We palletize cartons at the ends of several packing lines, and runs are too short for a fixed robot at each line. We need a six-axis collaborative arm with a vacuum gripper, on a wheeled cabinet that one crew can move from line to line.

1. Volume: 300 stations a year.
2. Rating: 20 kg at the tool flange, gripper included, at 1,854 mm from the shoulder axis to the last wrist axis, tool pointing down.
3. Cartons: up to 11 kg, at least 150 mm high, with a flat top of at least 400 × 250 mm.
4. Pallets: up to 1,200 × 1,200 mm and 150 mm high, on the floor beside the station. The finished stack is up to 1,500 mm above the floor.
5. Motion: tool speed up to 2 m/s, repeatability ±0.2 mm.
6. Tool face: ISO 9409-1-50-4-M6 (four M6 on Ø50, Ø31.5 H7 recess, Ø6 pin), so that our other tools fit.
7. Size: the stand without the arm fits in 1,900 × 1,650 mm. The whole station weighs no more than 400 kg.
8. Floor: level concrete. It may be drilled at each line.
9. Supplies: single-phase 230 V, 16 A, and compressed air at 6 bar.
10. Signals: one network connection, and sockets for conveyor, pallet sensors and an outside stop or scanner.
11. Safety: people work nearby. The arm stops on contact. If power fails, the arm stays up and the carton stays on the gripper. A trapped person can be freed without drive power.
12. Environment: indoor, with carton dust and occasional splashes. The arm meets IP54.
13. Service: a damaged section of the arm can be exchanged on site without opening a gearbox.

**Design reasoning**

## What the far corner of the pallet asks

The shoulder housing sweeps 419 mm round the first axis, so I put the pallet's near edge at 450 mm. The farthest carton's centre is then 1,577 mm out. The cups end 485 mm below the last wrist joints. The tool hangs 268 mm to one side of the first axis, so in the arm's plane that is √(1,577² − 268²) = 1,554 mm. With the wrist's 138 mm pointing outward, J4 must reach 1,416 mm out, at 785 mm above the floor for the lowest carton top and 1,985 mm for the highest.

The links are 1,000 mm and 716 mm, and 1,000 + 716 + 138 = 1,854 mm. A fixed shoulder anywhere from 1,016 to 1,754 mm high reaches both levels. I choose 1,586 mm, which lets the arm turn above the 1,270 mm cabinet. The low corner then needs √(1,416² + 801²) = 1,627 mm of the 1,716 mm available.

## Choices that set the layout

| Question | Chosen | Alternative and why it loses |
|---|---|---|
| Height range | Fixed column | A lift adds a seventh drive, and the arm already covers both levels |
| Stability | Wide front feet and floor anchors | Ballast on castors: a wheel can swivel in to 259 mm from the centre line, so J2's peak needs a station of 1,500 / (9.81 × 0.259) = 590 kg, and 400 kg is the limit |
| Reducers | Hollow strain-wave units | One arcminute of backlash in a planetary gear is 0.54 mm at full reach |
| Arm links | Tubes bonded to machined ends | Welding softens 6061-T6 and distorts the joint faces |
| Column | 160 mm square, 8 mm wall | Under 11 kg at full reach its bending lowers the tool about 0.1 mm; a 100 × 5 mm tube gives about 0.7 mm |

## Torque, joint by joint

At J2 the payload alone asks 20 × 9.81 × 1.854 = 364 N·m. With the arm's own weight the estimate is 925 N·m, still to be tested. J3's estimate is about 375 N·m.

| Joint | Motor × ratio × 80% | Rated | Peak | Brake at joint | Top speed |
|---|---|---|---|---|---|
| J1, J2 | 7.5 N·m × 160 | 960 N·m | 1,500 N·m | 1,280 N·m | 120°/s |
| J3 | 4 N·m × 120 | 384 N·m | 800 N·m | 600 N·m | 120°/s |
| J4–J6 | 1.2 N·m × 100 | 96 N·m | 200 N·m | 150 N·m | 180°/s |

With the tool down, the payload asks 20 × 9.81 × 0.138 = 27 N·m at J4. Three joint sizes keep weight away from the wrist.

J2's peak loads J1's crossed-roller bearing with 2 × 1,500 / 0.158 = 19 kN, against a static rating of 107 kN. J2's ten M8 coupling screws, at 15 kN each and friction 0.15, hold 10 × 15,000 × 0.15 × 0.089 = 2,000 N·m.

Each joint has an encoder on the motor and a 20-bit absolute encoder on the output. One output step is 0.011 mm at full reach.

## Tubes and their glue lines

The upper tube is Ø162 with a 4 mm wall, bored to 3 mm at its sockets. J2's peak gives 1.5 × 10⁶ / 58,500 = 26 MPa there. The forearm is Ø124, and J3's peak gives 21 MPa in its elbow socket.

The spigots are 45 mm long, and 43.5 mm of that holds glue between the chamfers. Glue shear is M / (πr²L), about 1.8 MPa at J2's peak and 1.7 MPa at J3's. Two cross pins at each bonded end clock the spigot and back up the glue. The forearm's wrist end is screwed, so the wrist comes off.

## Holding cartons

Fifteen bellows cups at 66 mm pitch cover 190 × 322 mm, inside the smallest carton top. At only 20 kPa of vacuum they hold 15 × π × 27² × 0.02 = 690 N, against 108 N of carton. The gripper is taken as 8 kg, which leaves 12 kg for the carton. The vacuum valve is normally open, so a power cut leaves suction on while air lasts. In case the compressor stops too, a battery-run vacuum pump in the cabinet, with its own hose and a check valve at the ejector, must hold the carton until it is taken off; this has to be tested on the leakiest cartons.

## Keeping the stand on the floor

For work, two front feet at ±696 mm and a sliding rear bracket go down, and four M10 anchors fix the bracket. The tipping line passes about 0.48 m from the centre of weight. With a carton aboard, 361 × 9.81 × 0.48 gives about 1,700 N·m against J2's 1,500 N·m. That leaves out the sideways push of a braking arm, 1,586 mm up. The anchors must take it, so their pull and the bracket's bending must be worked out before release.

They also stop the station slewing. I estimate that the feet take 860 N·m of J1's peak. The other 640 N·m goes into anchor pairs 485 mm apart, 1.3 kN each.

## Pieces and processes at 300 stations a year

| Pieces | Material | Process and what it asks |
|---|---|---|
| Base, elbow, six joint housings | A356 | Sand cast; 2.5 mm machining stock, blended branches |
| Tubes, tube flanges, caps, motor cases, end bells, tool and rod pieces | 6061-T6 | Turned or milled; round pilots or spigots centre them |
| Output flanges | 7075-T6 | Turned; threads carry the reducer |
| Rotor and output shafts | 42CrMo4 | Turned; seal tracks hardened and ground |
| Gripper manifold | 6063-T6 | Extruded; one constant section |
| Cable and grip plates | 5052-H32 | Laser cut |
| Collar; cable sleeves | ABS; PA6 | Moulded; one degree of draft |
| Support rings | Acetal | Turned |
| Gaskets, cable grips | NBR | Die cut |
| Deck and column | S235 | Sawn tube and laser-cut plate, welded |
| Cabinet panels | DC01, 2 mm | Laser cut, bent, welded |

Reducers, frameless motors, brakes, encoders, bearings, seals, castors, controller, valve, ejector and cups are bought.

## Leads through turning joints

A 48 V pair and a bus cable run from board to board through the hollow shafts. The pair is 10 mm² as far as J3 and 2.5 mm² beyond. Ribs at the output end and a rubber grip at the other confine the twist to the shaft's length. The leads lie straight at mid-range. The air hose runs outside under two straps, with a spare loop in the cabinet.

At J1 to J3 an aluminium bridge carries about 20 W from the drive board's transistors into the end bell.

## Building it and taking it apart

The deck is welded first, then the castors, feet, bracket and controller go on. The cabinet drops over the column and is screwed from below, and the mounting plate follows.

The arm is four bench-built units: shoulder, upper arm, elbow and wrist.

- Shoulder: four M12 into the mounting plate.
- Upper arm: ten M8 under a sliding collar.
- Elbow: ten M6, reached with a long extension up the tube.
- Wrist: eight countersunk M4.

## Check against the brief

| Need | Verdict |
|---|---|
| 1. 300 a year | Processes chosen for it; not costed |
| 2. 20 kg at 1,854 mm | Reach met. Load not shown: estimates are 925 of 960 N·m at J2 and 375 of 384 N·m at J3, to be worked out from weighed pieces, then tested |
| 3. Cartons | 11 kg not shown yet: the gripper, taken as 8 kg, may weigh 20 − 11 = 9 kg at most and must be summed from its pieces; grip on real cartons to be tested |
| 4. Pallet and stack | Met on link lengths; paths round the stack to be tested |
| 5. 2 m/s, ±0.2 mm | Speed met: J1 alone could give 3.9 m/s, and the controller limits it; repeatability to be tested |
| 6. Tool face | Met: four M6 on Ø50, Ø31.5 recess, Ø6 pin hole; the recess's H7 must go on its drawing |
| 7. Size and mass | Met: about 1,690 × 1,482 mm, 350 kg estimated; vacuum pump, battery and cover must stay within the 50 kg left |
| 8. Floor | Met; four anchors at each line |
| 9. Supplies | Air met at 6 bar. Mains open: drives limited to 3 kW and 0.2 kW of controls leave 13% of 230 × 16 = 3,680 W for the supply's losses and power factor, to be had from its maker |
| 10. Signals | Met: one network and three signal sockets |
| 11. Safety | Arm staying up met: brakes hold 1.38 times J2's estimate. Carton not met: suction stays on only while air lasts. Release not met in a power cut: a button frees a chosen brake only while the mains is on, so a battery must back up button, screen and controller, and the safety relay must still close the brakes when the mains fails. Contact stop to be tested |
| 12. IP54 arm | Seals at every turning joint and cap, but none between bolted faces or under the base: these need O-rings or sealant; then to be tested. The cabinet's open fan slots and column gap need filters, hoods and a seal |
| 13. Service | Met between the four units |

The trade-offs are these:

- J2 and J3 have only a few per cent of continuous torque in hand at full stretch. If the weighed arm uses that up, their motors must grow.
- Contact is sensed from motor current alone, through gear friction. When a scanner sees someone near, the controller must slow the arm to a speed set by contact-force tests, which costs cycle time. A safety-rated monitor must cut the drives if the arm runs faster.
- On castors alone the station can tip, so the arm must be folded for moving. A cover over anchors and bracket screws must stay locked until it is, and switches must keep the drives off until feet and bracket are loaded and the cover is locked.
- If the feet slipped, the rear plate would take all of J1's peak. At 12 mm thick it would reach about 240 MPa, which is yield, so it is 16 mm: 240 × (12/16)² = 135 MPa. The feet must still be loaded before work.
- Joints inside the shoulder and wrist units part only on the bench.
- Axis limits are the controller's; there are no hard stops. A fault could overtwist the leads, so stops or safety-rated limits must be added.

Open points, not yet in the model that follows:

- These hold up its release: vacuum pump, battery, locked cover and switches, face seals, cabinet filters, hoods and column seal, axis stops or safe limits, and the sums for anchors and bracket.
- This holds up work near people: slowing by scanner, with its speed monitor.

design.py (build123d, millimetres) builds the pieces and their assembly, and ends with product, the parts list, where each made piece names the folder of its shop programs. Part 1 of 4:

FILE: design.py
"""Six-axis palletizing cobot, 20 kg at 1,854 mm, with a vacuum gripper, on a wheeled cabinet."""

import math
from collections import defaultdict
from types import SimpleNamespace as Sizes
from typing import NamedTuple

from build123d import *


# ---------------------------------------------------------------- axes and pose
UPPER_ARM, FOREARM, WRIST_SIDE, WRIST_REACH, TOOL_REACH = 1000, 716, 217, 138, 120
HEADING, LEAN, ELBOW_BEND, TOOL_TURN = 24, 4, 101, 5
WRIST_LIFT = LEAN + ELBOW_BEND - 90
SWING, ELBOW_SWING = 175, 160

# ---------------------------------------------------------------- fasteners and fits
# Cap screws are class 12.9. Every screw goes in with medium threadlocker; plugs, nipples and fittings with thread sealant.
PITCH = {3: 0.5, 4: 0.7, 5: 0.8, 6: 1, 8: 1.25, 10: 1.5, 12: 1.75, 16: 2}
CLEARANCE = {3: 3.4, 4: 4.5, 5: 5.5, 6: 6.6, 8: 9, 10: 11, 12: 13.5}
HEAD = {3: 5.5, 4: 7, 5: 8.5, 6: 10, 8: 13, 10: 16, 12: 18}
COUNTERBORE = {3: 6.5, 4: 8, 5: 9.5, 6: 11, 8: 14, 10: 17.5, 12: 20}
KEY = {3: 2.5, 4: 3, 5: 4, 6: 5, 8: 6, 10: 8, 12: 10}
SLIP, SPIGOT_PLAY, BOND, LEAD = 0.03, 0.05, 0.03, 0.5  # a side: pilot, spigot of a link or reducer, glue line; lead-in chamfer
CLOSE, TIGHT, TUBE_BOND = 0.01, 0.005, 0.1  # a side: the pilots that centre a motor on its reducer, fine-turned to H6/g5 and gauged; a ground k5 seat's interference; the glue line in an arm tube
PILOT, RECESS, SEAM, CAST_STOCK = 3, 3.5, 1, 2.5  # length of a spigot, depth of its recess; running gap between two links; metal left on a casting for machining
DOWEL_FLOAT, DOWEL_ROOM, EDGE_BREAK = 1, 0.2, 0.3  # what a dowel's slot is longer than wide; what a loose dowel hole is over its pin; chamfer on a cut edge that a hand meets, which on bent blanks is ground by hand and isn't drawn

# ---------------------------------------------------------------- joints
# Bearings, brake, encoders and board come in two kits
BEARING_W, RACE, SEAL_W, BORE_SEAL, WASHER_GAP, BELL_T, SHAFT_FLAT, WEB_PLAY = 7, 1.9, 4, (2, 3), 0.9, 10, 0.7, 1
BRAKE_HUB_Z, DISC_Z, DISC_T, DISC_GAP, SPLINES, SNAP_DEPTH, GLIDE_T = 4, 4.5, 3, 0.2, 12, 0.5, 0.7
RING_T, OUTPUT_RING_T, RING_FLAT, READER_T, AIR_GAP, BOARD_T, BOARD_GAP, POST, PLATE_T, ARM_W = 5.5, 5.5, 0.4, 5, 0.8, 1.6, 15, 15, 2, 10
POST_ANGLES, POST_HOLE, BELL_ANGLE, LEAD_ANGLE, KEYWAY_ANGLE, KEYWAY = (45, 180, 315), {3: 3.2, 4: 4.3}, 20, -20, 180, (4.1, 1.5)
CAP_H, CAP_TOP, CAP_EDGE, CAP_SPIGOT, CAP_CORD, CAP_GLAND, TRIM_H, TRIM_T, RIM_H = 27, 2.5, 3, 6, 1.5, 2, 5, 2, 14
SINK_X, SINK_Y, SINK_R, SINK_FOOT_X, SINK_STEP, SINK_SCREW_R, SINK_ANGLES, PAD_T, PAD_GAP = (-38, 31), -30, 55.5, 12, (-45.5, 25), 51.5, (254, 276), 2, 1.6
SHAFT_NOSE, TRACK_UNDER, TRACK_W, PULLER, HUB_SCREW = 3, 0.05, 12, 4, 3  # rotor shaft ahead of the wave generator; a seal's ground track; pulling thread; length of the brake hub's set screw
WIRE_WAY, WIRE_WAY_FLOOR = 18, 1.5  # the hole that leads a wrist's wires through the reducer's seat, and the metal left between it and the seat's face
GRIP_T, GRIP_GAP, GRIP_PLATE_T, GRIP_SLIT, GRIP_BITE, GRIP_FLOOR = 4, 3.3, 3, 1, 0.4, 6  # a cable grip free and squeezed; what its holes are under the leads; the floor that carries one in a tube
SLEEVE_RIBS, SLEEVE_RIB_T, SLEEVE_KEY, SLEEVE_DRAFT = (2, 6, 10), 1.2, (4, 2), 1  # heights of the ribs that grip the leads; width and depth of the notch that drives the sleeve
GATE_POCKET = (12, 0.6)  # length and depth of the notch in a sleeve's edge
TERMINAL_H, LUG_H = 6.5, 9  # from the board to the top of a screw terminal, and to the middle of a lead that lies flat on it
# wire, bus: over the FEP insulation; a 48 V lead is 10 or 2.5 mm2. motor_end: height of the motor's terminals. sockets: x, y, pitch, angle
HEAVY = Sizes(name="Heavy", shaft_r=17.5, shaft_bore=13, bearing="6807", bearing_r=23.5, seal_r=21, tube_r=12, tube_bore=10, sleeve_wall=1.2, snap_t=1.5, ring_screw=12, motor_ring_screw=8,
              brake_r=46.5, brake_t=19, brake_screw_r=39, brake_screw=(4, 20), ring_r=24, post=4, post_r=51.5, board_r=70, board_flat=53, board_bore=13.5,
              wire=5.5, bus=3.5, motor_end=6.5,
              sockets=dict(motor=(-4, -56, 15, 0), branch_power=(40, -9, 14, -90), shaft_power=(-49, -20, 14, 90), wrist_power=(-56, 18.5, 11, 90), branch_bus=(43, 24.5, 1.5, 0),
                           shaft_bus=(-41, 44.5, 1.5, 0), brake=(22, 55, 2, 0), motor_encoder=(1, 59, 1.25, 0), output_encoder=(-21, 54, 1.25, 0), thermistor=(22, 44, 1.25, 0)))
LIGHT = Sizes(name="Light", shaft_r=12.5, shaft_bore=8.75, bearing="6805", bearing_r=18.5, seal_r=16, tube_r=8, tube_bore=6.25, sleeve_wall=1, snap_t=1.2, ring_screw=8, motor_ring_screw=6,
              brake_r=30, brake_t=15, brake_screw_r=25.5, brake_screw=(3, 16), ring_r=17, post=3, post_r=38.5, board_r=51, board_flat=39, board_bore=9.5,
              wire=2.9, bus=3.5, motor_end=11,
              sockets=dict(motor=(-3, -41.5, 5.08, 0), branch_power=(30.5, -11.5, 11, -90), shaft_power=(-35, -16, 11, 90), branch_bus=(30, 18.5, 1.5, 0),
                           shaft_bus=(-28, 15, 1.5, 90), brake=(16, 40, 2, 0), motor_encoder=(1, 44, 1.25, 0), output_encoder=(-15, 40, 1.25, 0), thermistor=(15, 30.5, 1.25, 0)))


def joint_size(**sizes):
    """One size of joint. z runs from the face of the link that the output is bolted to toward the cap, x toward the side branch."""
    j = Sizes(**sizes)
    j.skirt_r = j.r - j.wall
    j.gear_z = j.flange_t + j.gear_length
    j.seat_z = j.gear_z + j.case_flange
    j.web_z = j.seat_z + j.web
    j.wave_z = j.gear_z - 7 - j.wave_t
    j.nose_z = j.wave_z - SHAFT_NOSE
    j.washer_z = j.gear_z + 0.5
    j.bearing_z = j.washer_z + WASHER_GAP
    j.stack_z = j.washer_z + BEARING_W + 1.5 + j.winding
    j.bell_z = j.stack_z + j.stack + j.winding + 1.5
    j.brake_z = j.bell_z + BELL_T
    j.fixed_z = j.brake_z - BEARING_W
    j.encoder_z = j.brake_z + j.kit.brake_t
    j.board_z = j.encoder_z + BOARD_GAP
    j.plate_z = j.board_z + BOARD_T + POST
    j.ring_z = j.plate_z - READER_T - AIR_GAP - OUTPUT_RING_T
    j.shaft_end = j.plate_z + PLATE_T - 0.7
    j.notch = math.ceil(3 * j.lead + 1)
    j.motor_pin = j.dowel[0], 4 * j.dowel[0]
    j.branch = Plane((j.branch_x, 0, j.branch_z), x_dir=(0, 0, 1), z_dir=(1, 0, 0))
    return j


# Screws are (thread, length, count); torque is the motor's, rated and peak; peak is what the reducer bears, in N m
# race_r, roller_r, roller_w: pitch radius, outside and width of the output bearing. The large one, 130 x 190 x 25 with C0 107 kN, takes J2's peak as tilt with a static safety of 5.
# shrink: the stator's interference a side, more than its case outgrows it by in a rise of 70 K. lead: the motor's leads, of 10, 4 and 2.5 mm2
# through: the kit whose 48 V leads pass the hollow shaft. from_link: a link can also be screwed to the output flange from its own side
# inner_blend: the cast radius where the reducer's seat ring runs into the wall of the branch
LARGE = joint_size(name="Large", kit=HEAVY, r=106, wall=7, length=253, branch_z=143, branch_x=125, branch_t=16, blend=14, inner_blend=10, rim_r=94, web=12,
                   mouth_r=80, coupling_r=89, coupling=(8, 20, 10), dowel=(6, 16), flange_t=18, spigot_r=28, hub_r=42, hub=(12, 45, 8),
                   gear_r=95, gear_body=79, gear_pitch=63.5, gear_length=90, gear_flange=16, wave_t=22, mount_r=87, mount=(8, 30, 16),
                   case_r=67.5, case_flange=8, stator_r=57.5, rotor_r=36.5, rotor_bore=23, stack=50, winding=8, bell_screw=(4, 16),
                   cap_screw_r=99.5, cap_screw=(4, 30, 6), ratio=160, torque=(7.5, 18), peak=1500, speed=120,
                   race_r=77, roller_r=94.5, roller_w=25, shrink=0.045, lead=5.5, brake="Heavy", mark=225, through=HEAVY, from_link=True)
MEDIUM = joint_size(name="Medium", kit=HEAVY, r=82, wall=6, length=185, branch_z=104, branch_x=93, branch_t=12, blend=10, inner_blend=2.2, rim_r=72.5, web=10,
                    mouth_r=58, coupling_r=67, coupling=(6, 16, 10), dowel=(5, 12), flange_t=14, spigot_r=24, hub_r=34, hub=(10, 35, 8),
                    gear_r=73, gear_body=62, gear_pitch=51, gear_length=64, gear_flange=14, wave_t=16, mount_r=67, mount=(6, 25, 12),
                    case_r=56, case_flange=6, stator_r=47, rotor_r=29, rotor_bore=21, stack=26, winding=6, bell_screw=(4, 16),
                    cap_screw_r=76.5, cap_screw=(3, 25, 4), ratio=120, torque=(4, 9), peak=800, speed=120,
                    race_r=54, roller_r=66, roller_w=20, shrink=0.04, lead=3.6, brake="Medium", mark=180, through=LIGHT, from_link=False)
SMALL = joint_size(name="Small", kit=LIGHT, r=63, wall=5, length=160, branch_z=73, branch_x=65, branch_t=10, blend=5, inner_blend=2.2, rim_r=53, web=8,
                   mouth_r=43, coupling_r=50, coupling=(5, 12, 8), dowel=(4, 10), flange_t=11, spigot_r=15, hub_r=21, hub=(6, 25, 8),
                   gear_r=53.5, gear_body=43, gear_pitch=32, gear_length=52, gear_flange=12, wave_t=12, mount_r=48, mount=(5, 20, 8),
                   case_r=42, case_flange=5, stator_r=34.5, rotor_r=20.5, rotor_bore=15, stack=18, winding=4, bell_screw=(3, 12),
                   cap_screw_r=57.5, cap_screw=(3, 25, 4), ratio=100, torque=(1.2, 3.6), peak=200, speed=180,
                   race_r=35, roller_r=45, roller_w=15, shrink=0.03, lead=2.9, brake="Light", mark=315, through=LIGHT, from_link=True)

# ---------------------------------------------------------------- links
BASE_R, BASE_H, BASE_FOOT, BASE_NECK, BASE_WALL, BASE_TOP = 137, 119, 20, 14, 8, 16
BASE_BOLT_R, BASE_POCKET_Z, BASE_POCKET_D, BASE_BOSS_R, BASE_DOWEL_R = 118, 30, 22, 20, 130
BASE_DOWEL = (8, 20)
GLAND_ANGLE, EARTH_ANGLE, GLAND_Z, GLAND_SEAT, GLAND_THREAD, GLAND_H, ARM_CABLE = 223, 240, 16, 4.5, 10, 22, 14
BASE_GRIP, TOOL_GRIP = BASE_TOP - 2, 8  # metal under the heads of the screws that hold base and tool body on their joints
BASE_CLOCK, TOOL_CLOCK = 9, 22.5  # the angles of those joints' output flanges, at which the screws miss the bosses and the tool flange's threads
UPPER_R, FORE_R, TUBE_WALL, TUBE_RIM, LAP, UPPER_SOCKET, FORE_SOCKET = 81, 62, 4, 4, 45, 78, 58.6
SOCKET_DEPTH = LAP + 2
UPPER_SEAT, FORE_SEAT, WRIST_SEAT = UPPER_SOCKET - TUBE_BOND, FORE_SOCKET - TUBE_BOND, FORE_SOCKET - SLIP  # the spigots in the tubes: bonded, bonded, sliding
WRIST_SCREWS, WRIST_SCREW_Z, WRIST_SINK, WRIST_HUB, WRIST_PIN = (4, 12, 8), 10, 9.4, (44, 22), (11.25, 3.5)  # from the tube's end; the hub's bore and top; the key pin's angle and depth in the tube
FOOT_BORE, DRIVER_HOLE = 73, 11
TUBE_PIN, UPPER_PINS, FORE_PINS = (5, 12), (-108, -36), (135, 225)  # the pins that clock the spigots, and their angles
MARK_D, MARK_DEPTH, MARK_BACK, BASE_MARK, TOOL_MARK = 3, 0.5, 4, 270, 135  # the dots by which the axes are set to zero
FOOT_R, FOOT_T, FOOT_NECK, COLLAR_R, COLLAR_H, COLLAR_SKIRT, COLLAR_TOP, COLLAR_SCREWS = 102, 14, 30, 105.5, 42, 18, 89, (-108, -36)
ELBOW_R, ELBOW_WALL, ELBOW_FLANGE, ELBOW_BORE = 113, 6, 16, 50
UPPER_TUBE = UPPER_ARM - LARGE.branch_x - MEDIUM.branch_x - FOOT_NECK - TUBE_RIM
FORE_TUBE = FOREARM - ELBOW_R - SMALL.branch_x - TUBE_RIM
SPACER, SPACER_PORTS, SPACER_PORT_ANGLE = WRIST_SIDE - WRIST_REACH, (21, 72), 170
TOOL_R, TOOL_RING, TOOL_FLANGE, TOOL_PORT_Z, TOOL_BOARD_R, TOOL_POST_R, TOOL_POST = 57, 12, 9, -25, 37, 32, 6
TOOL_BODY = TOOL_REACH - SMALL.branch_z - TOOL_FLANGE
TOOL_DOWEL = (-SMALL.coupling_r, 0)
ISO_R, ISO_RECESS, ISO_DEPTH, ISO_PIN = 25, 15.75, 6, 6  # ISO 9409-1-50-4-M6
TOOL_SOCKETS = dict(power=(-20, -6, 5, 90), bus=(-20, 9, 1.5, 90), port=(0, 24, 1.25, 0), button=(24, 0, 2, 90))
TOOL_LEAD = 1  # over the insulation, the most that a JST GH contact takes
UPPER_STRAP, FORE_STRAP, STRAP_T, HOSE_D = (363, 79), (300, 74), 12, 12  # start along the tube, width

# ---------------------------------------------------------------- gripper
ADAPTER_T, ROD_FLANGE_R, ROD_FLANGE_T, ROD_R, ROD_BORE, ROD_LENGTH, ROD_SCREW_R, ROD_END_R, ROD_SOCKET = 13, 46, 35, 25, 12, 175, 37, 18.5, 15
BRIDGE, BRIDGE_EDGE, BRIDGE_RECESS, BRIDGE_SCREWS, ROD_SEAT = (180, 96, 14), 3, 2, (158, 68), ROD_R + 0.05
MANIFOLD_W, MANIFOLD_H, MANIFOLD_L, MANIFOLD_WALL, MANIFOLD_TOP, MANIFOLD_EDGE = 188, 70, 290, 6, 4, 4
GROOVE_W, GROOVE_DEPTH, GROOVE_Z = 14, 9, -32  # along each side of the profile
COVER_T, GASKET_T, GASKET_GAP, COVER_SCREWS, COVER_POCKET = 24, 1, 0.85, (170, 52), 8
CUP_R, CUP_PITCH, CUP_ROWS, NIPPLE_H, NIPPLE_HEX = 29, 66, (3, 5), 10, 22
RIB_W, RIB_T = 16, 10  # where the nipples and the switch are screwed in
EJECTOR_X, EJECTOR_Z, EJECTOR_D, GALLERY_Y, GALLERY_Z = -50, -40, 18, 16, -22
FITTING_AT, VALVE_AT, VALVE, SWITCH_AT = (2, 12), (-44, 12), (42, 22, 44), (0, -100)
VALVE_PORTS, VALVE_SCREWS = ((6, 4), (-6, -4), (13, -5)), ((15, 5), (-15, -5))  # ports: air in, to the ejector, blow-off
COVER_PORTS, EJECTOR_PLAY, ROD_DOWEL, CUP_NECK, BEAD_R, BEAD_Z = 62, 0.4, (4, 10), 14, 7.5, -8

# ---------------------------------------------------------------- stand
DECK_Z, DECK_T, DECK_W, BAR, BAR_L, BAR_EDGE, RAIL, RAIL_WALL, RAIL_EDGE, BAR_CAP = 200, 5, 736, 80, 1456, 8, 75, 4, 6, 3
FRONT_X, REAR_X = -852, 760
DECK_L, UNDER_Z = REAR_X - FRONT_X - BAR, DECK_Z - BAR
CROSS_X = (-60, 60, 605)
CASTOR_X, CASTOR_Y, CASTOR_PAD, CASTOR_HOLES, WHEEL_R, WHEEL_W, TRAIL = (-785, 605), 295, (110, 100, 10), (80, 60), 37.5, 32, 36
CASTOR_TURNS = (-50, -90, 110, 110)
FOOT_Y, FOOT_LIFTS, FOOT_DISH_R, FOOT_H, LOCK_NUT_Z, LOCK_NUT_H = 696, (52, 22), 45, 142, 42, 8
BOSS_R, BOSS_H, BOSS_FLANGE_R, BOSS_FLANGE_T = 12.5, 20, 21, 3
REAR_T, BRACKET, BRACKET_WINGS, BRACKET_T, BRACKET_BEND, BRACKET_LIFT, BRACKET_SCREWS = 16, (400, 70, 176), (620, 65), 8, 12, 110, 300
BRACKET_WASHER = (13, 24, 2.5)  # ISO 7089 M12, 300 HV, across each slot
ANCHOR_D, ANCHOR_OUT, ANCHOR_Y = 11, 48, (200, 285)
COLUMN, COLUMN_WALL, COLUMN_EDGE, HEAD_T, MOUNT_R, MOUNT_T, MOUNT_Z, MOUNT_PITCH, GUSSET = 160, 8, 16, 12, 139, 25, 1324, 50, (100, 200, 8)
COLUMN_H = MOUNT_Z - MOUNT_T - HEAD_T - DECK_Z
SHEET, BEND_R, CABINET_X, CABINET_W, CABINET_H, ROOF_X, SLOPE_Z, HEM = 2, 2, -263, 456, 1070, 600, 750, 32
CABINET_SCREWS_X, CABINET_SCREW_Y, WELD_NUT_D = (-200, 230, 690), 208, 8
DOOR_X, DOOR_Z, DOOR_MARGIN, DOOR_DEPTH, DOOR_GAP, DOOR_LAP = 268, (222, 996), 12, 14, 2, 22
HINGE_R, HINGE_T, HINGE_KNUCKLES, HINGE_LEAF, HINGE_NUT, HINGE_NUT_X, DOOR_OPEN = 3, 1.2, 15, 13, 5, 9.5, 123.5
HINGE_HOLE = 4.8  # ISO 273 coarse for M4, as the row is long
HINGE_L, HINGE_AT = DOOR_Z[1] - DOOR_Z[0] - 12, (DOOR_X - HINGE_R - 0.2, DOOR_Z[0] + 6)
LATCH_AT, LATCH, LATCH_PIVOT, LATCH_SCREWS, LATCH_SQUARE, LATCH_CAM_T = (694, 620), (44, 170, 6), 55, (-70, 20), 7, 3
CAM_FLAT, CAM_REACH, CAM_RAMP = 38, 58, 8
CONTROLLER, CONTROLLER_X, CONTROLLER_SCREWS = (340, 260, 240), 440, (200, 284)
ROOF_ENTRY, ARM_SOCKET, ARM_PLUG = 63, 40, (27, 100)  # threads of the split gland and of the controller's socket; radius and length of the plug
ROOF_GLANDS, STOP_AT, START_AT, RELEASE_AT = ((260, 170), (135, 150)), (100, 150), (190, 150), (260, 150)
SCREEN_AT, SCREEN, SCREEN_CASE, SCREEN_SCREWS = (180, -55), (210, 280, 8), (176, 246, 36), (194, 264)
PORT_Z, PORT_Y = 220, (-60, -10, 40, 90)  # network; conveyor; pallet sensors; scanner and outside stop
DECK_EARTH, REAR_EARTH, SIDE_EARTH, DOOR_EARTH, STUD_BASE = (670, -160), (110, -185), (250, 330), (375, 490), 3
ISOLATOR_AT, INLET_AT, FAN_AT, REGULATOR_AT, FAN, FAN_SCREWS = (620, -110), (110, -130), (380, 0), (600, 120), 120, 105


# ================================================================ sketches and holes
def ring(r, count, start=None):
    """Places on a circle; the first lies half a step from x unless start says otherwise."""
    return [polar(r, (180 / count if start is None else start) + 360 * k / count) for k in range(count)]


def polar(r, angle):
    return r * math.cos(math.radians(angle)), r * math.sin(math.radians(angle))


def grid(dx, dy, nx=2, ny=2):
    return [(dx * (i - (nx - 1) / 2), dy * (k - (ny - 1) / 2)) for i in range(nx) for k in range(ny)]


def level(z, down=False):
    return Plane((0, 0, z), x_dir=(1, 0, 0), z_dir=(0, 0, -1 if down else 1))


def radial(r, angle, z):
    return Plane((*polar(r, angle), z), x_dir=(0, 0, 1), z_dir=(*polar(1, angle), 0))


def mirrored(spots):
    """The same places, seen from the other side."""
    return [(x, -y) for x, y in spots]


def corners(points):
    """A closed outline as (u, v, centre of the arc that ends there). A third number is a chamfer, or a radius if it is negative."""
    out = []
    for k, p in enumerate(points):
        here = Vector(*p[:2])
        a, b = ((Vector(*points[i % len(points)][:2]) - here).normalized() for i in (k - 1, k + 1))
        size, half = p[2] if len(p) > 2 else 0, math.radians(a.get_angle(b)) / 2
        back = size if size >= 0 else -size / math.tan(half)
        centre = tuple(here + (a + b).normalized() * (-size / math.sin(half)))[:2] if size < 0 else None
        out += [(*tuple(here + a * back)[:2], None), (*tuple(here + b * back)[:2], centre)] if size else [(*p[:2], None)]
    return out


def sketch(points, plane=Plane.XZ):
    """The face inside an outline; on XZ it is the half section (r, z) of a round piece."""
    path = corners(points)
    with BuildSketch(plane) as drawn:
        with BuildLine():
            for a, b in zip(path, path[1:] + path[:1]):
                start, end = Vector(*a[:2]), Vector(*b[:2])
                if b[2]:
                    centre = Vector(*b[2])
                    ThreePointArc(start, centre + ((start + end) / 2 - centre).normalized() * (start - centre).length, end)
                elif (end - start).length > 1e-6:
                    Line(start, end)
        make_face()
    return drawn.sketch


def sleeve(r0, r1, z0, z1, edge=0):
    return [(r0, z0), (r1, z0, edge), (r1, z1, edge), (r0, z1)]


def bush(r0, r1, z0, z1, edge=0.4):
    return [(r0, z0, edge), (r1, z0, edge), (r1, z1, edge), (r0, z1, edge)]


def oblong(w, h, radius=0, x=0, y=0):
    return [(x + i * w / 2, y + k * h / 2, -radius) for i, k in ((-1, -1), (1, -1), (1, 1), (-1, 1))]


class Holes(NamedTuple):
    """Like holes in one face. kind: drill, tap, ream or flat (bottomed); head: a counterbore (diameter, depth); sink: a countersink."""
    kind: str
    face: Plane
    spots: list
    d: float
    depth: float
    head: tuple = ()
    fine: float = 0
    sink: float = 0

    @property
    def pitch(self):
        return self.fine or PITCH[self.d]

    @property
    def core(self):
        return round((self.d - self.pitch) * 20) / 20 if self.kind == "tap" else self.d - 0.2 if self.kind == "ream" else self.d

    @property
    def core_depth(self):
        return self.depth + (2 * self.pitch if self.kind == "tap" else 1 if self.kind == "ream" else 0)

    @property
    def tip(self):
        return self.core_depth + (0 if self.kind == "flat" else 0.3 * self.core)


def screw_holes(face, spots, thread, depth, floor=None):
    """Clearance holes, counterbored to floor."""
    return Holes("drill", face, spots, CLEARANCE[thread], depth + 0.5, (COUNTERBORE[thread], floor) if floor else ())


def through_taps(face, spots, thread, thickness, fine=0):
    return Holes("tap", face, spots, thread, thickness + 2.2 * (fine or PITCH[thread]), fine=fine)


def drilled(*sets):
    """The metal that these holes take away."""
    out = []
    for h in sets:
        mouth = [(h.head[0] / 2, 0), (h.head[0] / 2, -h.head[1]), (h.d / 2, -h.head[1])] if h.head else [(h.sink / 2, 0), (h.d / 2, (h.d - h.sink) / 2)] if h.sink else [(h.d / 2, 0)]
        floor = [(h.core / 2, -h.depth), (h.core / 2, -h.core_depth)] if h.core < h.d else []
        with BuildPart() as hole:
            revolve(sketch([(0, 0), *mouth, (h.d / 2, -h.depth), *floor, (0, -h.tip)]), Axis.Z)
        out += [h.face.location * Pos(x, y) * hole.part.solid() for x, y in h.spots]
    return out


class DowelSlot(NamedTuple):
    """A slot along the radius for a dowel of diameter d: it clocks the piece, and leaves the dowel's distance from the axis free."""
    face: Plane
    spot: tuple
    d: float
    depth: float

    @property
    def width(self):
        return self.d + 2 * SLIP

    @property
    def angle(self):
        return math.degrees(math.atan2(self.spot[1], self.spot[0]))


def slotted(s):
    """The metal that this slot takes away."""
    with BuildPart() as slot:
        with BuildSketch(s.face):
            with Locations(s.spot):
                SlotCenterToCenter(DOWEL_FLOAT, s.width, rotation=s.angle)
        extrude(amount=-s.depth)
    return slot.part


def turned(section, *holes):
    with BuildPart() as piece:
        revolve(sketch(section), Axis.Z)
        for h in holes:
            add(drilled(h), mode=Mode.SUBTRACT)
    return piece.part


def plate(outline, thickness, *holes, edge=0):
    with BuildPart() as piece:
        extrude(sketch(outline, Plane.XY), thickness, dir=(0, 0, 1))
        if edge:
            chamfer(piece.faces().filter_by(Plane.XY).edges(), edge)
        for h in holes:
            add(drilled(h), mode=Mode.SUBTRACT)
    return piece.part


# ================================================================ couplings between the links
def coupling_spots(j, start=None):
    return ring(j.coupling_r, j.coupling[2], start)


def dowel_spot(j, turn=0):
    return polar(j.coupling_r, 2.25 * 360 / j.coupling[2] + turn)


def coupling_floor(j):
    return j.coupling[1] - 1.5 * j.coupling[0]


def coupling_taps(j, face):
    """The threads and the dowel hole in the face that the next flange is bolted to."""
    return [Holes("tap", face, coupling_spots(j), j.coupling[0], j.branch_t + 2.2 * PITCH[j.coupling[0]]),
            Holes("ream", face, [dowel_spot(j)], j.dowel[0], j.dowel[1] / 2 + 0.5)]


def coupling_holes(j, top):
    """The screw holes and the dowel's seat in a flange that stands on z = 0."""
    return [screw_holes(level(top), coupling_spots(j), j.coupling[0], top, top - coupling_floor(j)),
            Holes("ream", level(0, True), mirrored([dowel_spot(j)]), j.dowel[0], j.dowel[1] / 2)]


def link_holes(j, face, clock, grip):
    """The screw holes and the dowel hole in a link that is screwed to a closed joint from its own side."""
    return [screw_holes(face, coupling_spots(j, clock), j.coupling[0], grip + 1), Holes("ream", face, [dowel_spot(j, clock)], j.dowel[0], j.dowel[1] / 2 + 0.5)]


def spigot(j, bore):
    return [(bore, -PILOT, LEAD), (j.mouth_r - SPIGOT_PLAY, -PILOT, LEAD), (j.mouth_r - SPIGOT_PLAY, 0)]


def pilot_recess(j):
    """What a spigot goes into, under z = 0."""
    return turned([(0, -RECESS), (j.mouth_r, -RECESS), (j.mouth_r, -LEAD), (j.mouth_r + 1 + LEAD, 1), (0, 1)])


# ================================================================ made pieces of a joint
def housing_section(j):
    """The inside of the barrel as machined, from the skirt to the rim."""
    return [(j.skirt_r, SEAM, 1), (j.skirt_r, j.gear_z - 8), (j.gear_r, j.gear_z - 8, 1), (j.gear_r, j.seat_z), (j.case_r + WEB_PLAY, j.seat_z, LEAD),
            (j.case_r + WEB_PLAY, j.web_z, LEAD), (j.rim_r, j.web_z), (j.rim_r, j.web_z + 2), (j.skirt_r, j.web_z + 2, -3),
            (j.skirt_r, j.length - RIM_H - 6, -4), (j.rim_r, j.length - RIM_H), (j.rim_r, j.length, CAP_GLAND)]


def housing_skin(j, start, end, face):
    """Barrel and branch, blended."""
    with BuildPart() as skin:
        with Locations(Rot(0, 0, 180)):
            with Locations((0, 0, -20)):
                Cylinder(j.r, j.length + 40, align=(Align.CENTER, Align.CENTER, Align.MIN))
        with BuildSketch(j.branch.offset(20)):
            Circle(j.r - 1)
        extrude(amount=-j.branch_x - 20)
        fillet(skin.edges().filter_by(GeomType.BSPLINE), j.blend)
        split(bisect_by=j.branch.offset(face), keep=Keep.BOTTOM)
        split(bisect_by=level(start), keep=Keep.TOP)
        split(bisect_by=level(end), keep=Keep.BOTTOM)
    return skin.part


def branch_room(j, out):
    """The hollow of the branch. The ring that seats the reducer runs on across it."""
    r, mouth_r = j.skirt_r - 3, j.mouth_r - CAST_STOCK
    with BuildPart() as room:
        with BuildPart(mode=Mode.PRIVATE) as hollow:
            revolve(sketch([(0, -j.branch_x), (r, -j.branch_x), (r, -j.branch_t, -4), (mouth_r, -j.branch_t), (mouth_r, out), (0, out)]), Axis.Z)
        add(j.branch.location * hollow.part)
        arch = min(j.r - 1.5, j.branch_x - PILOT - 1)
        revolve(sketch([(0, j.gear_z - 10), (arch, j.gear_z - 10, -2), (arch, j.web_z + 6, -2), (0, j.web_z + 6)]), Axis.Z, mode=Mode.SUBTRACT)
        fillet(room.edges().filter_by(GeomType.BSPLINE), j.inner_blend)
    return room.part


def zero_mark(r, angle, z):
    return Holes("drill", radial(r, angle, z), [(0, 0)], MARK_D, MARK_DEPTH)


def motor_dowel(j):
    """One pin, pressed half way into the reducer, clocks motor and housing so that the screws meet. Their pilots alone centre them."""
    return -j.mount_r, 0


def motor_screws(j):
    """They hold the motor on the reducer until the housing is on."""
    return ring(j.mount_r, 2, 90)


def housing_holes(j):
    holes = dict(branch=coupling_taps(j, j.branch),
                 rim=[Holes("tap", level(j.length), ring(j.cap_screw_r, j.cap_screw[2]), j.cap_screw[0], 3 * j.cap_screw[0] - 1)],
                 web=[screw_holes(level(j.web_z), ring(j.mount_r, j.mount[2]), j.mount[0], j.web), Holes("ream", level(j.web_z), [motor_dowel(j)], j.dowel[0] + DOWEL_ROOM, j.web + 0.5)],
                 side=[zero_mark(j.r, j.mark, SEAM + MARK_BACK)])
    if j.seat_z < j.branch_z < j.web_z:  # a way for the wires through the seat ring
        holes["branch"].append(Holes("flat", j.branch, [(j.seat_z + WIRE_WAY_FLOOR + WIRE_WAY / 2 - j.branch_z, 0)], WIRE_WAY, j.branch_x - j.case_r + 1))
    return holes


def make_housing(j):
    with BuildPart() as housing:
        add(housing_skin(j, SEAM, j.length, 0))
        revolve(sketch([(0, 0), (j.skirt_r + 2, 0), (j.skirt_r + 2, SEAM), *housing_section(j), (j.rim_r + 2, j.length), (j.rim_r + 2, j.length + 1), (0, j.length + 1)]), Axis.Z, mode=Mode.SUBTRACT)
        add(branch_room(j, 1), mode=Mode.SUBTRACT)
        add(j.branch.location * pilot_recess(j), mode=Mode.SUBTRACT)
        for h in sum(housing_holes(j).values(), []):
            add(drilled(h), mode=Mode.SUBTRACT)
    return housing.part


def cap_floor(j):
    return j.cap_screw[1] - 2 * j.cap_screw[0] + 1


def cap_section(j):
    """Its O-ring lies in the corner of the spigot and is pressed into the rim's chamfer, so the cap is free as soon as the screws are out."""
    seat, inner = j.rim_r - 0.1, j.rim_r - 3
    return [(inner, -CAP_SPIGOT), (seat, -CAP_SPIGOT, LEAD), (seat, 0),
            (j.r - TRIM_T - 0.1, 0, LEAD), (j.r - TRIM_T - 0.1, TRIM_H + 0.1), (j.r, TRIM_H + 0.1), (j.r, CAP_H, CAP_EDGE), (0, CAP_H),
            (0, CAP_H - CAP_TOP), (inner, CAP_H - CAP_TOP, -2)]


def cap_holes(j):
    return screw_holes(level(CAP_H), ring(j.cap_screw_r, j.cap_screw[2]), j.cap_screw[0], CAP_H, CAP_H - cap_floor(j))


def make_cap(j):
    return turned(cap_section(j), cap_holes(j))


def trim_section(j):
    return sleeve(j.r - TRIM_T, j.r, 0, TRIM_H, LEAD)


def make_trim_ring(j):
    return turned(trim_section(j))


def dust_groove(j):
    return j.skirt_r - GLIDE_T - 1.75, 2.4, 5.05


def output_flange_section(j):
    rim, top, (groove, z0, z1) = j.skirt_r - 0.3, j.flange_t, dust_groove(j)
    return [*spigot(j, j.kit.tube_r - 0.5), (rim, 0, LEAD), (rim, z0), (groove, z0), (groove, z1), (rim, z1), (rim, top, LEAD),
            (j.spigot_r - SLIP, top), (j.spigot_r - SLIP, top + PILOT, LEAD), (j.kit.tube_r - 0.5, top + PILOT, 0.2)]


def output_flange_holes(j):
    top = level(j.flange_t)
    return [*coupling_holes(j, j.flange_t), through_taps(top, ring(j.hub_r, j.hub[2]), j.hub[0], j.flange_t + PILOT),
            *[through_taps(top, coupling_spots(j, 0), j.coupling[0], j.flange_t)] * j.from_link]


def make_output_flange(j):
    return turned(output_flange_section(j), *output_flange_holes(j))


def bore_track(j):
    """Radius and ends of the hardened and ground track of the bore seal."""
    middle = j.nose_z + BORE_SEAL[1] / 2
    return j.kit.tube_r - TRACK_UNDER, middle - TRACK_W / 2, middle + TRACK_W / 2


def output_shaft_section(j):
    """It turns the absolute encoder's ring and the cable sleeve. A cone leads the bore seal's lip on, and its end stays under the cable plate's top."""
    r, bore, seat, (track, z0, z1) = j.kit.tube_r, j.kit.tube_bore, j.kit.tube_r - 0.5 - BOND, bore_track(j)
    return [(bore, 0, LEAD), (seat, 0, LEAD), (seat, j.flange_t + PILOT), (r, j.flange_t + PILOT), (r, z0), (track, z0), (track, z1), (r, z1),
            (r, j.ring_z - 1), (r - 0.2, j.ring_z), (seat, j.ring_z), (seat, j.shaft_end, 0.3), (bore, j.shaft_end, 0.3)]


def ring_flat(kit):
    return kit.tube_r - 0.5 - RING_FLAT


def make_output_shaft(j):
    with BuildPart() as shaft:
        revolve(sketch(output_shaft_section(j)), Axis.Z)
        extrude(sketch(oblong(4, 20, x=ring_flat(j.kit) + 2), level(j.ring_z)), OUTPUT_RING_T, dir=(0, 0, 1), mode=Mode.SUBTRACT)
        extrude(sketch(oblong(2 * j.kit.tube_r, SLEEVE_KEY[0]), level(j.shaft_end)), SLEEVE_KEY[1], dir=(0, 0, -1), mode=Mode.SUBTRACT)
    return shaft.part


def lane(kit, n):
    """Where the black lead (-1), the bus cable (0) and the red lead (1) lie side by side."""
    return n * ((kit.wire + kit.bus) / 2 + 0.3)


def lead_d(kit, n):
    return kit.wire if n else kit.bus


def lead_holes(kit):
    """Openings that are a little too small for the three leads."""
    with BuildSketch() as holes:
        for n in (-1, 0, 1):
            with Locations((0, lane(kit, n))):
                Circle((lead_d(kit, n) - GRIP_BITE) / 2)
    return holes.sketch


def cable_sleeve_section(j):
    outer = j.kit.tube_bore - SPIGOT_PLAY
    return bush(outer - j.kit.sleeve_wall, outer, -PILOT, j.shaft_end, 0.3)


def sleeve_lug(j):
    """It lies in the notch of the output shaft."""
    root, tip, (width, depth) = j.kit.tube_bore - j.kit.sleeve_wall / 2, j.kit.tube_r - 0.9, SLEEVE_KEY
    with BuildPart() as lug:
        extrude(sketch(oblong(tip - root, width - 0.2, x=(root + tip) / 2), level(j.shaft_end - depth)), depth - 0.3, dir=(0, 0, 1))
    return lug.part


def gate_pocket(j, reach):
    """Half way along one edge of the sleeve. The other half is gated on the edge that meets it, and its vestige stands in this pocket."""
    middle, (length, depth) = j.shaft_end / 2, GATE_POCKET
    with BuildPart() as pocket:
        extrude(sketch([(0, middle - length / 2 - depth), (depth, middle - length / 2), (depth, middle + length / 2), (0, middle + length / 2 + depth)]), reach, dir=(0, -1, 0))
    return pocket.part


def make_cable_sleeve(j):
    """One of two like halves that line the hollow shaft and turn with it. Their ribs hold the leads at the output end, so that the twist lies in the shaft's length alone."""
    outer = j.kit.tube_bore - SPIGOT_PLAY
    root, tip = SLEEVE_RIB_T / 2, SLEEVE_RIB_T / 2 - outer * math.tan(math.radians(SLEEVE_DRAFT))
    with BuildPart() as half:
        for z in SLEEVE_RIBS:
            extrude(sketch([(0, z - tip), (outer, z - root), (outer, z + root), (0, z + tip)]), outer, both=True)
        extrude(lead_holes(j.through), SLEEVE_RIBS[-1] + 1, mode=Mode.SUBTRACT)
        Cylinder(outer - j.kit.sleeve_wall / 2, 2 * j.shaft_end, mode=Mode.INTERSECT)
        revolve(sketch(cable_sleeve_section(j)), Axis.Z)
        add(sleeve_lug(j))
        add(gate_pocket(j, outer + 1), mode=Mode.SUBTRACT)
        split(bisect_by=Plane.YZ, keep=Keep.TOP)
    return half.part


def grip_spots(kit):
    return ring(kit.tube_r + 5.5, 2, 0)


def grip_blank(kit):
    with BuildSketch() as blank:
        RectangleRounded(2 * grip_spots(kit)[0][0] + 8, 2 * kit.tube_r + 6, 5)
        with Locations(*grip_spots(kit)):
            Circle(CLEARANCE[3] / 2, mode=Mode.SUBTRACT)
    return blank.sketch


def make_cable_grip(j):
    """A rubber pad that goes round the leads by its slit, and closes on them when its plate squeezes it."""
    with BuildPart() as pad:
        with BuildSketch():
            add(grip_blank(j.kit))
            add(lead_holes(j.through), mode=Mode.SUBTRACT)
            with Locations((0, lane(j.through, -1))):
                Rectangle(GRIP_SLIT, 4 * j.kit.tube_r, align=(Align.CENTER, Align.MIN), mode=Mode.SUBTRACT)
        extrude(amount=GRIP_T)
    return pad.part


def make_grip_plate(kit):
    """Lugs and plugs pass its opening, and no lead touches it."""
    with BuildPart() as cover:
        with BuildSketch():
            add(grip_blank(kit))
            Circle(kit.tube_bore + 0.5, mode=Mode.SUBTRACT)
        extrude(amount=GRIP_PLATE_T)
    return cover.part


def stator_seat(j):
    return j.stator_r - j.shrink


def motor_case_section(j):
    """The front bearing floats in it, on a wave washer."""
    k, nose, room = j.kit, j.gear_pitch + 2 - CLOSE, j.washer_z + BEARING_W
    return [(k.shaft_r + 1, j.gear_z - 5), (nose, j.gear_z - 5, LEAD), (nose, j.gear_z), (j.gear_r - 0.1, j.gear_z, LEAD), (j.gear_r - 0.1, j.seat_z, LEAD),
            (j.case_r, j.seat_z), (j.case_r, j.bell_z + PILOT, LEAD), (stator_seat(j), j.bell_z + PILOT, LEAD), (stator_seat(j), j.stack_z),
            (j.stator_r - 1, j.stack_z), (j.stator_r - 1, room), (k.bearing_r, room, LEAD), (k.bearing_r, j.washer_z),
            (k.seal_r, j.washer_z, 0.3), (k.seal_r, j.gear_z - 3.8), (k.shaft_r + 1, j.gear_z - 3.8)]


def bell_spots(j):
    return ring((j.case_r + j.stator_r) / 2, 4, BELL_ANGLE)


def stator_key(j, r):
    """Where a set screw stands in the stator's keyway."""
    return radial(r, KEYWAY_ANGLE, j.stack_z + j.stack / 2)


def motor_case_holes(j):
    under = level(j.gear_z, True)
    return dict(top=[Holes("tap", level(j.bell_z + PILOT), bell_spots(j), j.bell_screw[0], j.bell_screw[1] - 5)],
                under=[screw_holes(under, ring(j.mount_r, j.mount[2]), j.mount[0], j.case_flange)],
                jig=[Holes("drill", level(j.seat_z), motor_screws(j), CLEARANCE[3], j.case_flange + 0.5, sink=7.2), through_taps(stator_key(j, j.case_r), [(0, 0)], 4, j.case_r - j.stator_r)])


def motor_case_slot(j):
    return DowelSlot(level(j.gear_z, True), motor_dowel(j), j.dowel[0], j.case_flange + 0.5)


def lead_notch_z(j):
    return j.bell_z - j.winding - 2


def make_motor_case(j):
    with BuildPart() as case:
        revolve(sketch(motor_case_section(j)), Axis.Z)
        for h in sum(motor_case_holes(j).values(), []):
            add(drilled(h), mode=Mode.SUBTRACT)
        add(slotted(motor_case_slot(j)), mode=Mode.SUBTRACT)
        with BuildSketch(level(lead_notch_z(j))):  # the motor's leads leave here
            with PolarLocations(j.stator_r + 4, 1, LEAD_ANGLE):
                Rectangle(24, j.notch)
        extrude(amount=20, mode=Mode.SUBTRACT)
    return case.part


def end_bell_section(j):
    """The rear bearing locates the rotor: the brake's base clamps its outer ring on this shoulder."""
    k, pilot, floor = j.kit, stator_seat(j) - CLOSE, BELL_T - BEARING_W
    return [(k.shaft_r + 3, 0, LEAD), (pilot, 0, LEAD), (pilot, PILOT), (j.case_r, PILOT, LEAD), (j.case_r, BELL_T, LEAD),
            (k.bearing_r, BELL_T, LEAD), (k.bearing_r, floor), (k.shaft_r + 3, floor)]


def post_spots(kit):
    return [polar(kit.post_r, angle) for angle in POST_ANGLES]


def sink_screws():
    return [polar(SINK_SCREW_R, angle) for angle in SINK_ANGLES]


def end_bell_holes(j):
    top = level(BELL_T)
    return [screw_holes(top, bell_spots(j), j.bell_screw[0], BELL_T), through_taps(top, post_spots(j.kit), j.kit.post, BELL_T),
            through_taps(top, ring(j.kit.brake_screw_r, 3, 0), j.kit.brake_screw[0], BELL_T), *[through_taps(top, sink_screws(), 3, BELL_T)] * (j.kit is HEAVY)]


def lead_scallop(j):
    """Centre and radius of the hollow in which the motor's leads lie while the housing goes over them."""
    return polar(j.case_r + 3, LEAD_ANGLE), j.notch / 2 + 2


def make_end_bell(j):
    centre, radius = lead_scallop(j)
    with BuildPart() as bell:
        revolve(sketch(end_bell_section(j)), Axis.Z)
        add(drilled(*end_bell_holes(j)), mode=Mode.SUBTRACT)
        with BuildSketch(level(PILOT)):
            with Locations(centre):
                Circle(radius)
        extrude(amount=BELL_T, mode=Mode.SUBTRACT)
    return bell.part


def journal(kit):
    return kit.shaft_r + TIGHT


def flat_at(kit):
    return hub_seat(kit) - SHAFT_FLAT - BOND


def seal_track(kit):
    """Under the journal, so that the bearing passes it without touching."""
    return kit.shaft_r - 0.05


def hub_seat(kit):
    return kit.shaft_r - 1


def wave_seat(kit):
    """Ground in one holding with the journals: the wave generator runs true within 0.02."""
    return hub_seat(kit) + TIGHT


def snap_groove(j):
    return j.kit.shaft_r - SNAP_DEPTH, j.brake_z, j.brake_z + j.kit.snap_t + 0.1


def nose_groove(j):
    return hub_seat(j.kit) - SNAP_DEPTH, j.wave_z - j.kit.snap_t - 0.1, j.wave_z


def ring_seat(kit):
    return kit.shaft_r - 2


def motor_ring_flat(kit):
    return ring_seat(kit) - RING_FLAT


def rotor_shaft_section(j):
    """A cone of 20 degrees at each end leads the seal's lip and the bearings on."""
    k, front, start, end = j.kit, j.bearing_z + BEARING_W, j.wave_z + j.wave_t, j.encoder_z + 1 + RING_T
    race, track, cone, wave, hub, shoulder, seat = journal(k), seal_track(k), k.shaft_r - 0.4, wave_seat(k), hub_seat(k) - SLIP, k.shaft_r + RACE - 0.1, j.rotor_bore - BOND
    gland, floor, hub_z, (groove, z0, z1), (neck, n0, n1) = k.tube_r + BORE_SEAL[0], j.nose_z + BORE_SEAL[1], j.brake_z + BRAKE_HUB_Z, snap_groove(j), nose_groove(j)
    return [(k.shaft_bore, floor), (gland, floor), (gland, j.nose_z, 0.3), (wave, j.nose_z, 0.3), (wave, n0), (neck, n0), (neck, n1), (wave, n1),
            (wave, start), (cone, start), (track, start + 1), (track, j.washer_z),
            (race, j.bearing_z), (race, front), (shoulder, front), (shoulder, j.stack_z - 3), (j.rotor_bore + 1.5, j.stack_z - 3, LEAD), (j.rotor_bore + 1.5, j.stack_z), (seat, j.stack_z),
            (seat, j.stack_z + j.stack + 1, 0.3), (shoulder, j.stack_z + j.stack + 1), (shoulder, j.fixed_z), (race, j.fixed_z), (race, z0), (groove, z0), (groove, z1), (race, z1),
            (race, hub_z - 1), (cone, hub_z), (hub, hub_z), (hub, j.encoder_z + 1, 0.3), (ring_seat(k) - SLIP, j.encoder_z + 1), (ring_seat(k) - SLIP, end, 0.3), (k.shaft_bore, end, 0.3)]


def shaft_flats(j):
    """The flats that drive wave generator, brake hub and encoder ring: distance from the axis, start and end."""
    k, top = j.kit, j.encoder_z + 1
    return (flat_at(k), j.nose_z - 1, j.wave_z + j.wave_t), (flat_at(k), j.brake_z + BRAKE_HUB_Z, top + 1), (motor_ring_flat(k), top, top + 12)


def make_rotor_shaft(j):
    with BuildPart() as shaft:
        revolve(sketch(rotor_shaft_section(j)), Axis.Z)
        for x, z0, z1 in shaft_flats(j):
            extrude(sketch(oblong(4, 30, x=x + 2), level(z0)), z1 - z0, dir=(0, 0, 1), mode=Mode.SUBTRACT)
    return shaft.part


SINK_H, SINK_ROOF = HEAVY.brake_t + BOARD_GAP - PAD_GAP, HEAVY.brake_t + 1
SINK_BORES = (HEAVY.brake_r + 1, SINK_ROOF), (HEAVY.ring_r + 11, SINK_H)  # radius and height that clear the brake and the motor's encoder


def sink_holes():
    return screw_holes(level(SINK_STEP[1]), sink_screws(), 3, SINK_STEP[1])

def make_heat_bridge():
    """It leads the 20 W of a heavy board's transistors round the brake into the end bell, and so into the housing: about 1.5 K/W with vias and pad."""
    with BuildPart() as bridge:
        with BuildSketch():
            Circle(SINK_R)
            add(sketch([(SINK_X[0], -SINK_R - 1), (SINK_X[1], -SINK_R - 1), (SINK_X[1], SINK_Y), (SINK_X[0], SINK_Y)], Plane.XY), mode=Mode.INTERSECT)
        extrude(amount=SINK_H)
        for r, height in SINK_BORES:
            Cylinder(r, height, align=(Align.CENTER, Align.CENTER, Align.MIN), mode=Mode.SUBTRACT)
        with Locations((SINK_FOOT_X, 0, 0)):  # room for a screw of the end bell
            Box(SINK_R, SINK_R, SINK_ROOF, align=(Align.MIN, Align.MAX, Align.MIN), mode=Mode.SUBTRACT)
        with Locations((0, *SINK_STEP)):  # and for the pins of the motor's terminals
            Box(2 * SINK_R, SINK_R, SINK_H, align=(Align.CENTER, Align.MAX, Align.MIN), mode=Mode.SUBTRACT)
        add(drilled(sink_holes()), mode=Mode.SUBTRACT)
    return bridge.part


def make_thermal_pad():
    with BuildPart() as pad:
        with BuildSketch():
            Circle(SINK_R)
            Circle(SINK_BORES[1][0], mode=Mode.SUBTRACT)
            add(sketch([(SINK_X[0], SINK_STEP[0]), (SINK_X[1], SINK_STEP[0]), (SINK_X[1], SINK_Y), (SINK_X[0], SINK_Y)], Plane.XY), mode=Mode.INTERSECT)
        extrude(amount=PAD_T)
    return pad.part


def reader_spots(kit):
    return ring(kit.ring_r - 1, 2, 90)


def make_cable_plate(kit):
    """A three-armed plate that carries the absolute encoder under it and the cable grip on top."""
    with BuildPart() as spider:
        with BuildSketch() as outline:
            Circle(kit.ring_r + 4)
            for angle in POST_ANGLES:
                with Locations(polar(kit.post_r / 2, angle)):
                    SlotCenterToCenter(kit.post_r, ARM_W + kit.post - 3, rotation=angle)
            fillet([v for v in outline.vertices() if v.center().length < kit.ring_r + 5], 3)
            Circle(kit.tube_r + 1.1, mode=Mode.SUBTRACT)
            with Locations(*post_spots(kit)):
                Circle(CLEARANCE[kit.post] / 2, mode=Mode.SUBTRACT)
            with Locations(*reader_spots(kit), *grip_spots(kit)):
                Circle(CLEARANCE[3] / 2, mode=Mode.SUBTRACT)
        extrude(amount=PLATE_T)
    return spider.part


def support_ring_section(kit):
    bore = kit.tube_r - 0.45
    return [(bore, -1.5), (kit.tube_r + 3, -1.5), (kit.tube_r + 3, 0), (kit.tube_r + 1, 0), (kit.tube_r + 1, PLATE_T, 0.3), (bore, PLATE_T, 0.3)]


def make_support_ring(kit):
    return turned(support_ring_section(kit))


def make_drive_board(kit):
    with BuildPart() as board:
        with BuildSketch():
            Circle(kit.board_r)
            split(bisect_by=Plane.YZ.offset(kit.board_flat), keep=Keep.BOTTOM)
            Circle(kit.board_bore, mode=Mode.SUBTRACT)
            with Locations(*post_spots(kit)):
                Circle(POST_HOLE[kit.post] / 2, mode=Mode.SUBTRACT)
        extrude(amount=BOARD_T)
    return board.part


# ================================================================ bought pieces of a joint
def hub_t(j):
    return j.hub[1] - math.floor(1.5 * j.hub[0] + (j is SMALL))


def raceway(j, play):
    """The V of the crossed-roller bearing between the reducer's two rings."""
    r, mid = j.race_r + play, j.flange_t + 2 + j.roller_w / 2
    return [(r, mid - 4 - play), (r + 4 + play, mid), (r, mid + 4 + play)]


def plain_holes(face, spots, d, depth, head=()):
    return Holes("flat", face, spots, d, depth, head)


def make_circular_spline(j):
    """A reducer unit as it is sold for cobot joints: the usual gear set in a slim flange, on a wide crossed-roller ring. Teeth and rollers aren't drawn"""
    r, race, top, under = j.gear_pitch + 0.1, j.race_r + 0.1, j.flange_t + 2 + j.roller_w, j.gear_z - j.gear_flange
    return turned([(race, j.flange_t + 2), (j.roller_r, j.flange_t + 2, 1), (j.roller_r, top + 5, 1), (j.gear_body, top + 5), (j.gear_body, under),
                   (j.gear_r - SPIGOT_PLAY, under, LEAD), (j.gear_r - SPIGOT_PLAY, j.gear_z, LEAD), (j.gear_pitch + 2, j.gear_z, LEAD), (j.gear_pitch + 2, j.gear_z - 6),
                   (r, j.gear_z - 6), (r, top + 0.5), (race, top + 0.5), *raceway(j, 0.1)[::-1]],
                  plain_holes(level(j.gear_z), ring(j.mount_r, j.mount[2]), j.mount[0], j.gear_flange), plain_holes(level(j.gear_z), motor_screws(j), 3, j.gear_flange),
                  plain_holes(level(j.gear_z), [motor_dowel(j)], j.dowel[0], j.motor_pin[1] / 2 + 0.5))


def make_flexspline(j):
    floor, bore, top = j.flange_t + hub_t(j), j.kit.tube_r + 1, j.flange_t + 2 + j.roller_w
    return turned([(j.spigot_r, j.flange_t, LEAD), (j.race_r, j.flange_t, LEAD), *raceway(j, 0), (j.race_r, top), (j.gear_pitch, top), (j.gear_pitch, j.gear_z - 7), (j.gear_pitch - 1, j.gear_z - 7),
                   (j.gear_pitch - 1, floor), (bore, floor), (bore, j.flange_t + PILOT + 1), (j.spigot_r, j.flange_t + PILOT + 1)],
                  plain_holes(level(floor), ring(j.hub_r, j.hub[2]), CLEARANCE[j.hub[0]], hub_t(j)))


def flatted_hub(kit, section, z0, z1):
    """A hub whose bore has the flat of the rotor shaft."""
    with BuildPart() as hub:
        revolve(sketch(section), Axis.Z)
        with BuildSketch(level(z0)):
            Circle(hub_seat(kit))
            split(bisect_by=Plane.YZ.offset(hub_seat(kit) - SHAFT_FLAT), keep=Keep.BOTTOM)
        extrude(amount=z1 - z0, mode=Mode.SUBTRACT)
        chamfer([edge for edge in hub.edges().filter_by(GeomType.CIRCLE) if abs(edge.radius - hub_seat(kit)) < 1e-6], 0.2)
    return hub.part


def puller_spots(kit):
    return ring(hub_seat(kit) + 6, 2, 90)


def make_wave_generator(j):
    """It sits between a shoulder and a snap ring, and is drawn off by two threads."""
    top = j.wave_z + j.wave_t
    with BuildPart() as wave:
        add(flatted_hub(j.kit, sleeve(0, j.gear_pitch - 1.1, j.wave_z, top, 1), j.wave_z, top))
        add(drilled(plain_holes(level(top), puller_spots(j.kit), PULLER, j.wave_t)), mode=Mode.SUBTRACT)
    return wave.part


def make_stator(j):
    bore, w, top = j.rotor_r + 0.5, j.winding, j.stack
    with BuildPart() as stator:
        revolve(sketch([(bore, 0), (bore + 1.5, 0), (bore + 1.5, -w, -2), (j.stator_r - 2, -w, -2), (j.stator_r - 2, 0), (j.stator_r, 0, 0.4), (j.stator_r, top),
                        (j.stator_r - 2, top), (j.stator_r - 2, top + w, -2), (bore + 1.5, top + w, -2), (bore + 1.5, top), (bore, top)]), Axis.Z)
        with BuildSketch():
            with PolarLocations(j.stator_r, 1, KEYWAY_ANGLE):
                Rectangle(2 * KEYWAY[1], KEYWAY[0])
        extrude(amount=top, mode=Mode.SUBTRACT)
    return stator.part


def make_rotor(j):
    return turned(bush(j.rotor_bore, j.rotor_r, 0, j.stack))


def ball_track(r):
    return [(r, 2), (r + 2, 2, 1), (r + 2, BEARING_W - 2, 1), (r, BEARING_W - 2)]


def make_inner_ring(kit):
    r = kit.shaft_r + RACE
    return turned([(kit.shaft_r, 0, 0.3), (r, 0), *ball_track(r), (r, BEARING_W), (kit.shaft_r, BEARING_W, 0.3)])


def make_outer_ring(kit):
    r = kit.shaft_r + RACE + 0.05
    return turned([*sleeve(r, kit.bearing_r, 0, BEARING_W, 0.3), *ball_track(r)[::-1]])


def make_lip_seal(shaft_r, seat_r, width):
    """Its lip is 0.3 under the shaft, its rubber case 0.2 over the seat."""
    lip, case = shaft_r - 0.15, seat_r + 0.1
    return turned([(lip, 0.8), (shaft_r + 1.2, 0), (case, 0), (case, width, 0.3), (shaft_r + 1, width), (lip, 1.4)])


def make_wave_washer(kit):
    return turned(sleeve(kit.seal_r + 0.3, kit.bearing_r - 0.2, 0, WASHER_GAP + 0.2))


def brake_floor(kit):
    return kit.brake_screw[1] - 2 * kit.brake_screw[0]


def encoder_spots(kit):
    return ring(kit.ring_r + 5, 2, 90)


def make_brake(kit):
    bore, disc, top, thread = kit.shaft_r + 3.3, kit.ring_r + 2.3, kit.brake_t, kit.brake_screw[0]
    low, high = DISC_Z - DISC_GAP, DISC_Z + DISC_T + DISC_GAP
    return turned([(bore, 0), (kit.brake_r, 0, LEAD), (kit.brake_r, top, LEAD), (bore, top), (bore, high), (disc, high), (disc, low), (bore, low)],
                  plain_holes(level(top), ring(kit.brake_screw_r, 3, 0), CLEARANCE[thread], top, (COUNTERBORE[thread], top - brake_floor(kit))),
                  plain_holes(level(top), encoder_spots(kit), 3, 7))


def splines(kit, play=0):
    with BuildSketch() as teeth:
        Circle(kit.shaft_r + 3 + play)
        with PolarLocations(kit.shaft_r + 3, SPLINES):
            Rectangle(3 - 2 * play, 4 - 2 * play, mode=Mode.SUBTRACT)
    return teeth.sketch


def hub_screw_z(kit):
    return (BRAKE_HUB_Z + kit.brake_t - 1) / 2


def make_brake_hub(kit):
    """Its set screw lies under the floor of a spline, where the disc passes over it."""
    top = kit.brake_t - 1
    with BuildPart() as hub:
        add(flatted_hub(kit, sleeve(0, kit.shaft_r + 4, BRAKE_HUB_Z, top), BRAKE_HUB_Z, top))
        extrude(splines(kit), kit.brake_t, mode=Mode.INTERSECT)
        add(drilled(plain_holes(radial(kit.shaft_r + 3, 0, hub_screw_z(kit)), [(0, 0)], 3, 6)), mode=Mode.SUBTRACT)
    return hub.part


def make_brake_disc(kit):
    """It floats on the hub's splines, so both of its faces grip and neither drags."""
    with BuildPart() as disc:
        revolve(sketch(sleeve(0, kit.ring_r + 2, DISC_Z, DISC_Z + DISC_T)), Axis.Z)
        extrude(splines(kit, SLIP), kit.brake_t, mode=Mode.SUBTRACT)
    return disc.part


def make_snap_ring(kit, r):
    with BuildPart() as snap:
        revolve(sketch(sleeve(r - SNAP_DEPTH, r + RACE - 0.3, 0, kit.snap_t)), Axis.Z, 345)
    return snap.part


def make_motor_ring(kit):
    """A set screw on a flat holds it: it comes off for a change of the brake."""
    return turned(bush(ring_seat(kit), kit.ring_r, 0, RING_T, 0.2), plain_holes(radial(kit.ring_r, 0, RING_T / 2), [(0, 0)], 3, kit.ring_r - ring_seat(kit) + 1))


def make_motor_reader(kit):
    room, roof = kit.ring_r + 1, 1 + RING_T + AIR_GAP
    return turned([(room, 0), (kit.ring_r + 10, 0), (kit.ring_r + 10, roof + 3.4, LEAD), (kit.tube_r + 1, roof + 3.4), (kit.tube_r + 1, roof), (room, roof)],
                  plain_holes(level(roof + 3.4), encoder_spots(kit), CLEARANCE[3], roof + 3.4, (COUNTERBORE[3], roof - 1.6)))


def make_output_ring(kit):
    """A set screw on the shaft's flat holds it: it comes off for a change of the board, and goes back at the same angle."""
    return turned(bush(kit.tube_r - 0.5, kit.ring_r, 0, OUTPUT_RING_T, 0.2), plain_holes(radial(kit.ring_r, 0, OUTPUT_RING_T / 2), [(0, 0)], 3, kit.ring_r - kit.tube_r + 2))


def make_output_reader(kit):
    return turned([(kit.tube_r + 0.5, -READER_T), (kit.ring_r + 4, -READER_T), (kit.ring_r + 4, 0), (kit.tube_r + 3.2, 0), (kit.tube_r + 3.2, -1.55), (kit.tube_r + 0.5, -1.55)],
                  plain_holes(level(0), reader_spots(kit) + grip_spots(kit), 3, READER_T))


def dust_seal(j):
    return round(2 * dust_groove(j)[0], 1), 2


def make_glide_ring(j):
    """The O-ring under it stands still and presses it out; only the PTFE rubs on the housing."""
    _, z0, z1 = dust_groove(j)
    return turned(sleeve(j.skirt_r - GLIDE_T, j.skirt_r, z0 + 0.05, z1 - 0.05, 0.2))


def cap_seal(j):
    return round(2 * j.rim_r - 0.5, 1), CAP_CORD


def make_o_ring(bore, cord):
    with BuildPart() as seal:
        Torus((bore + cord) / 2, cord / 2)
    return seal.part
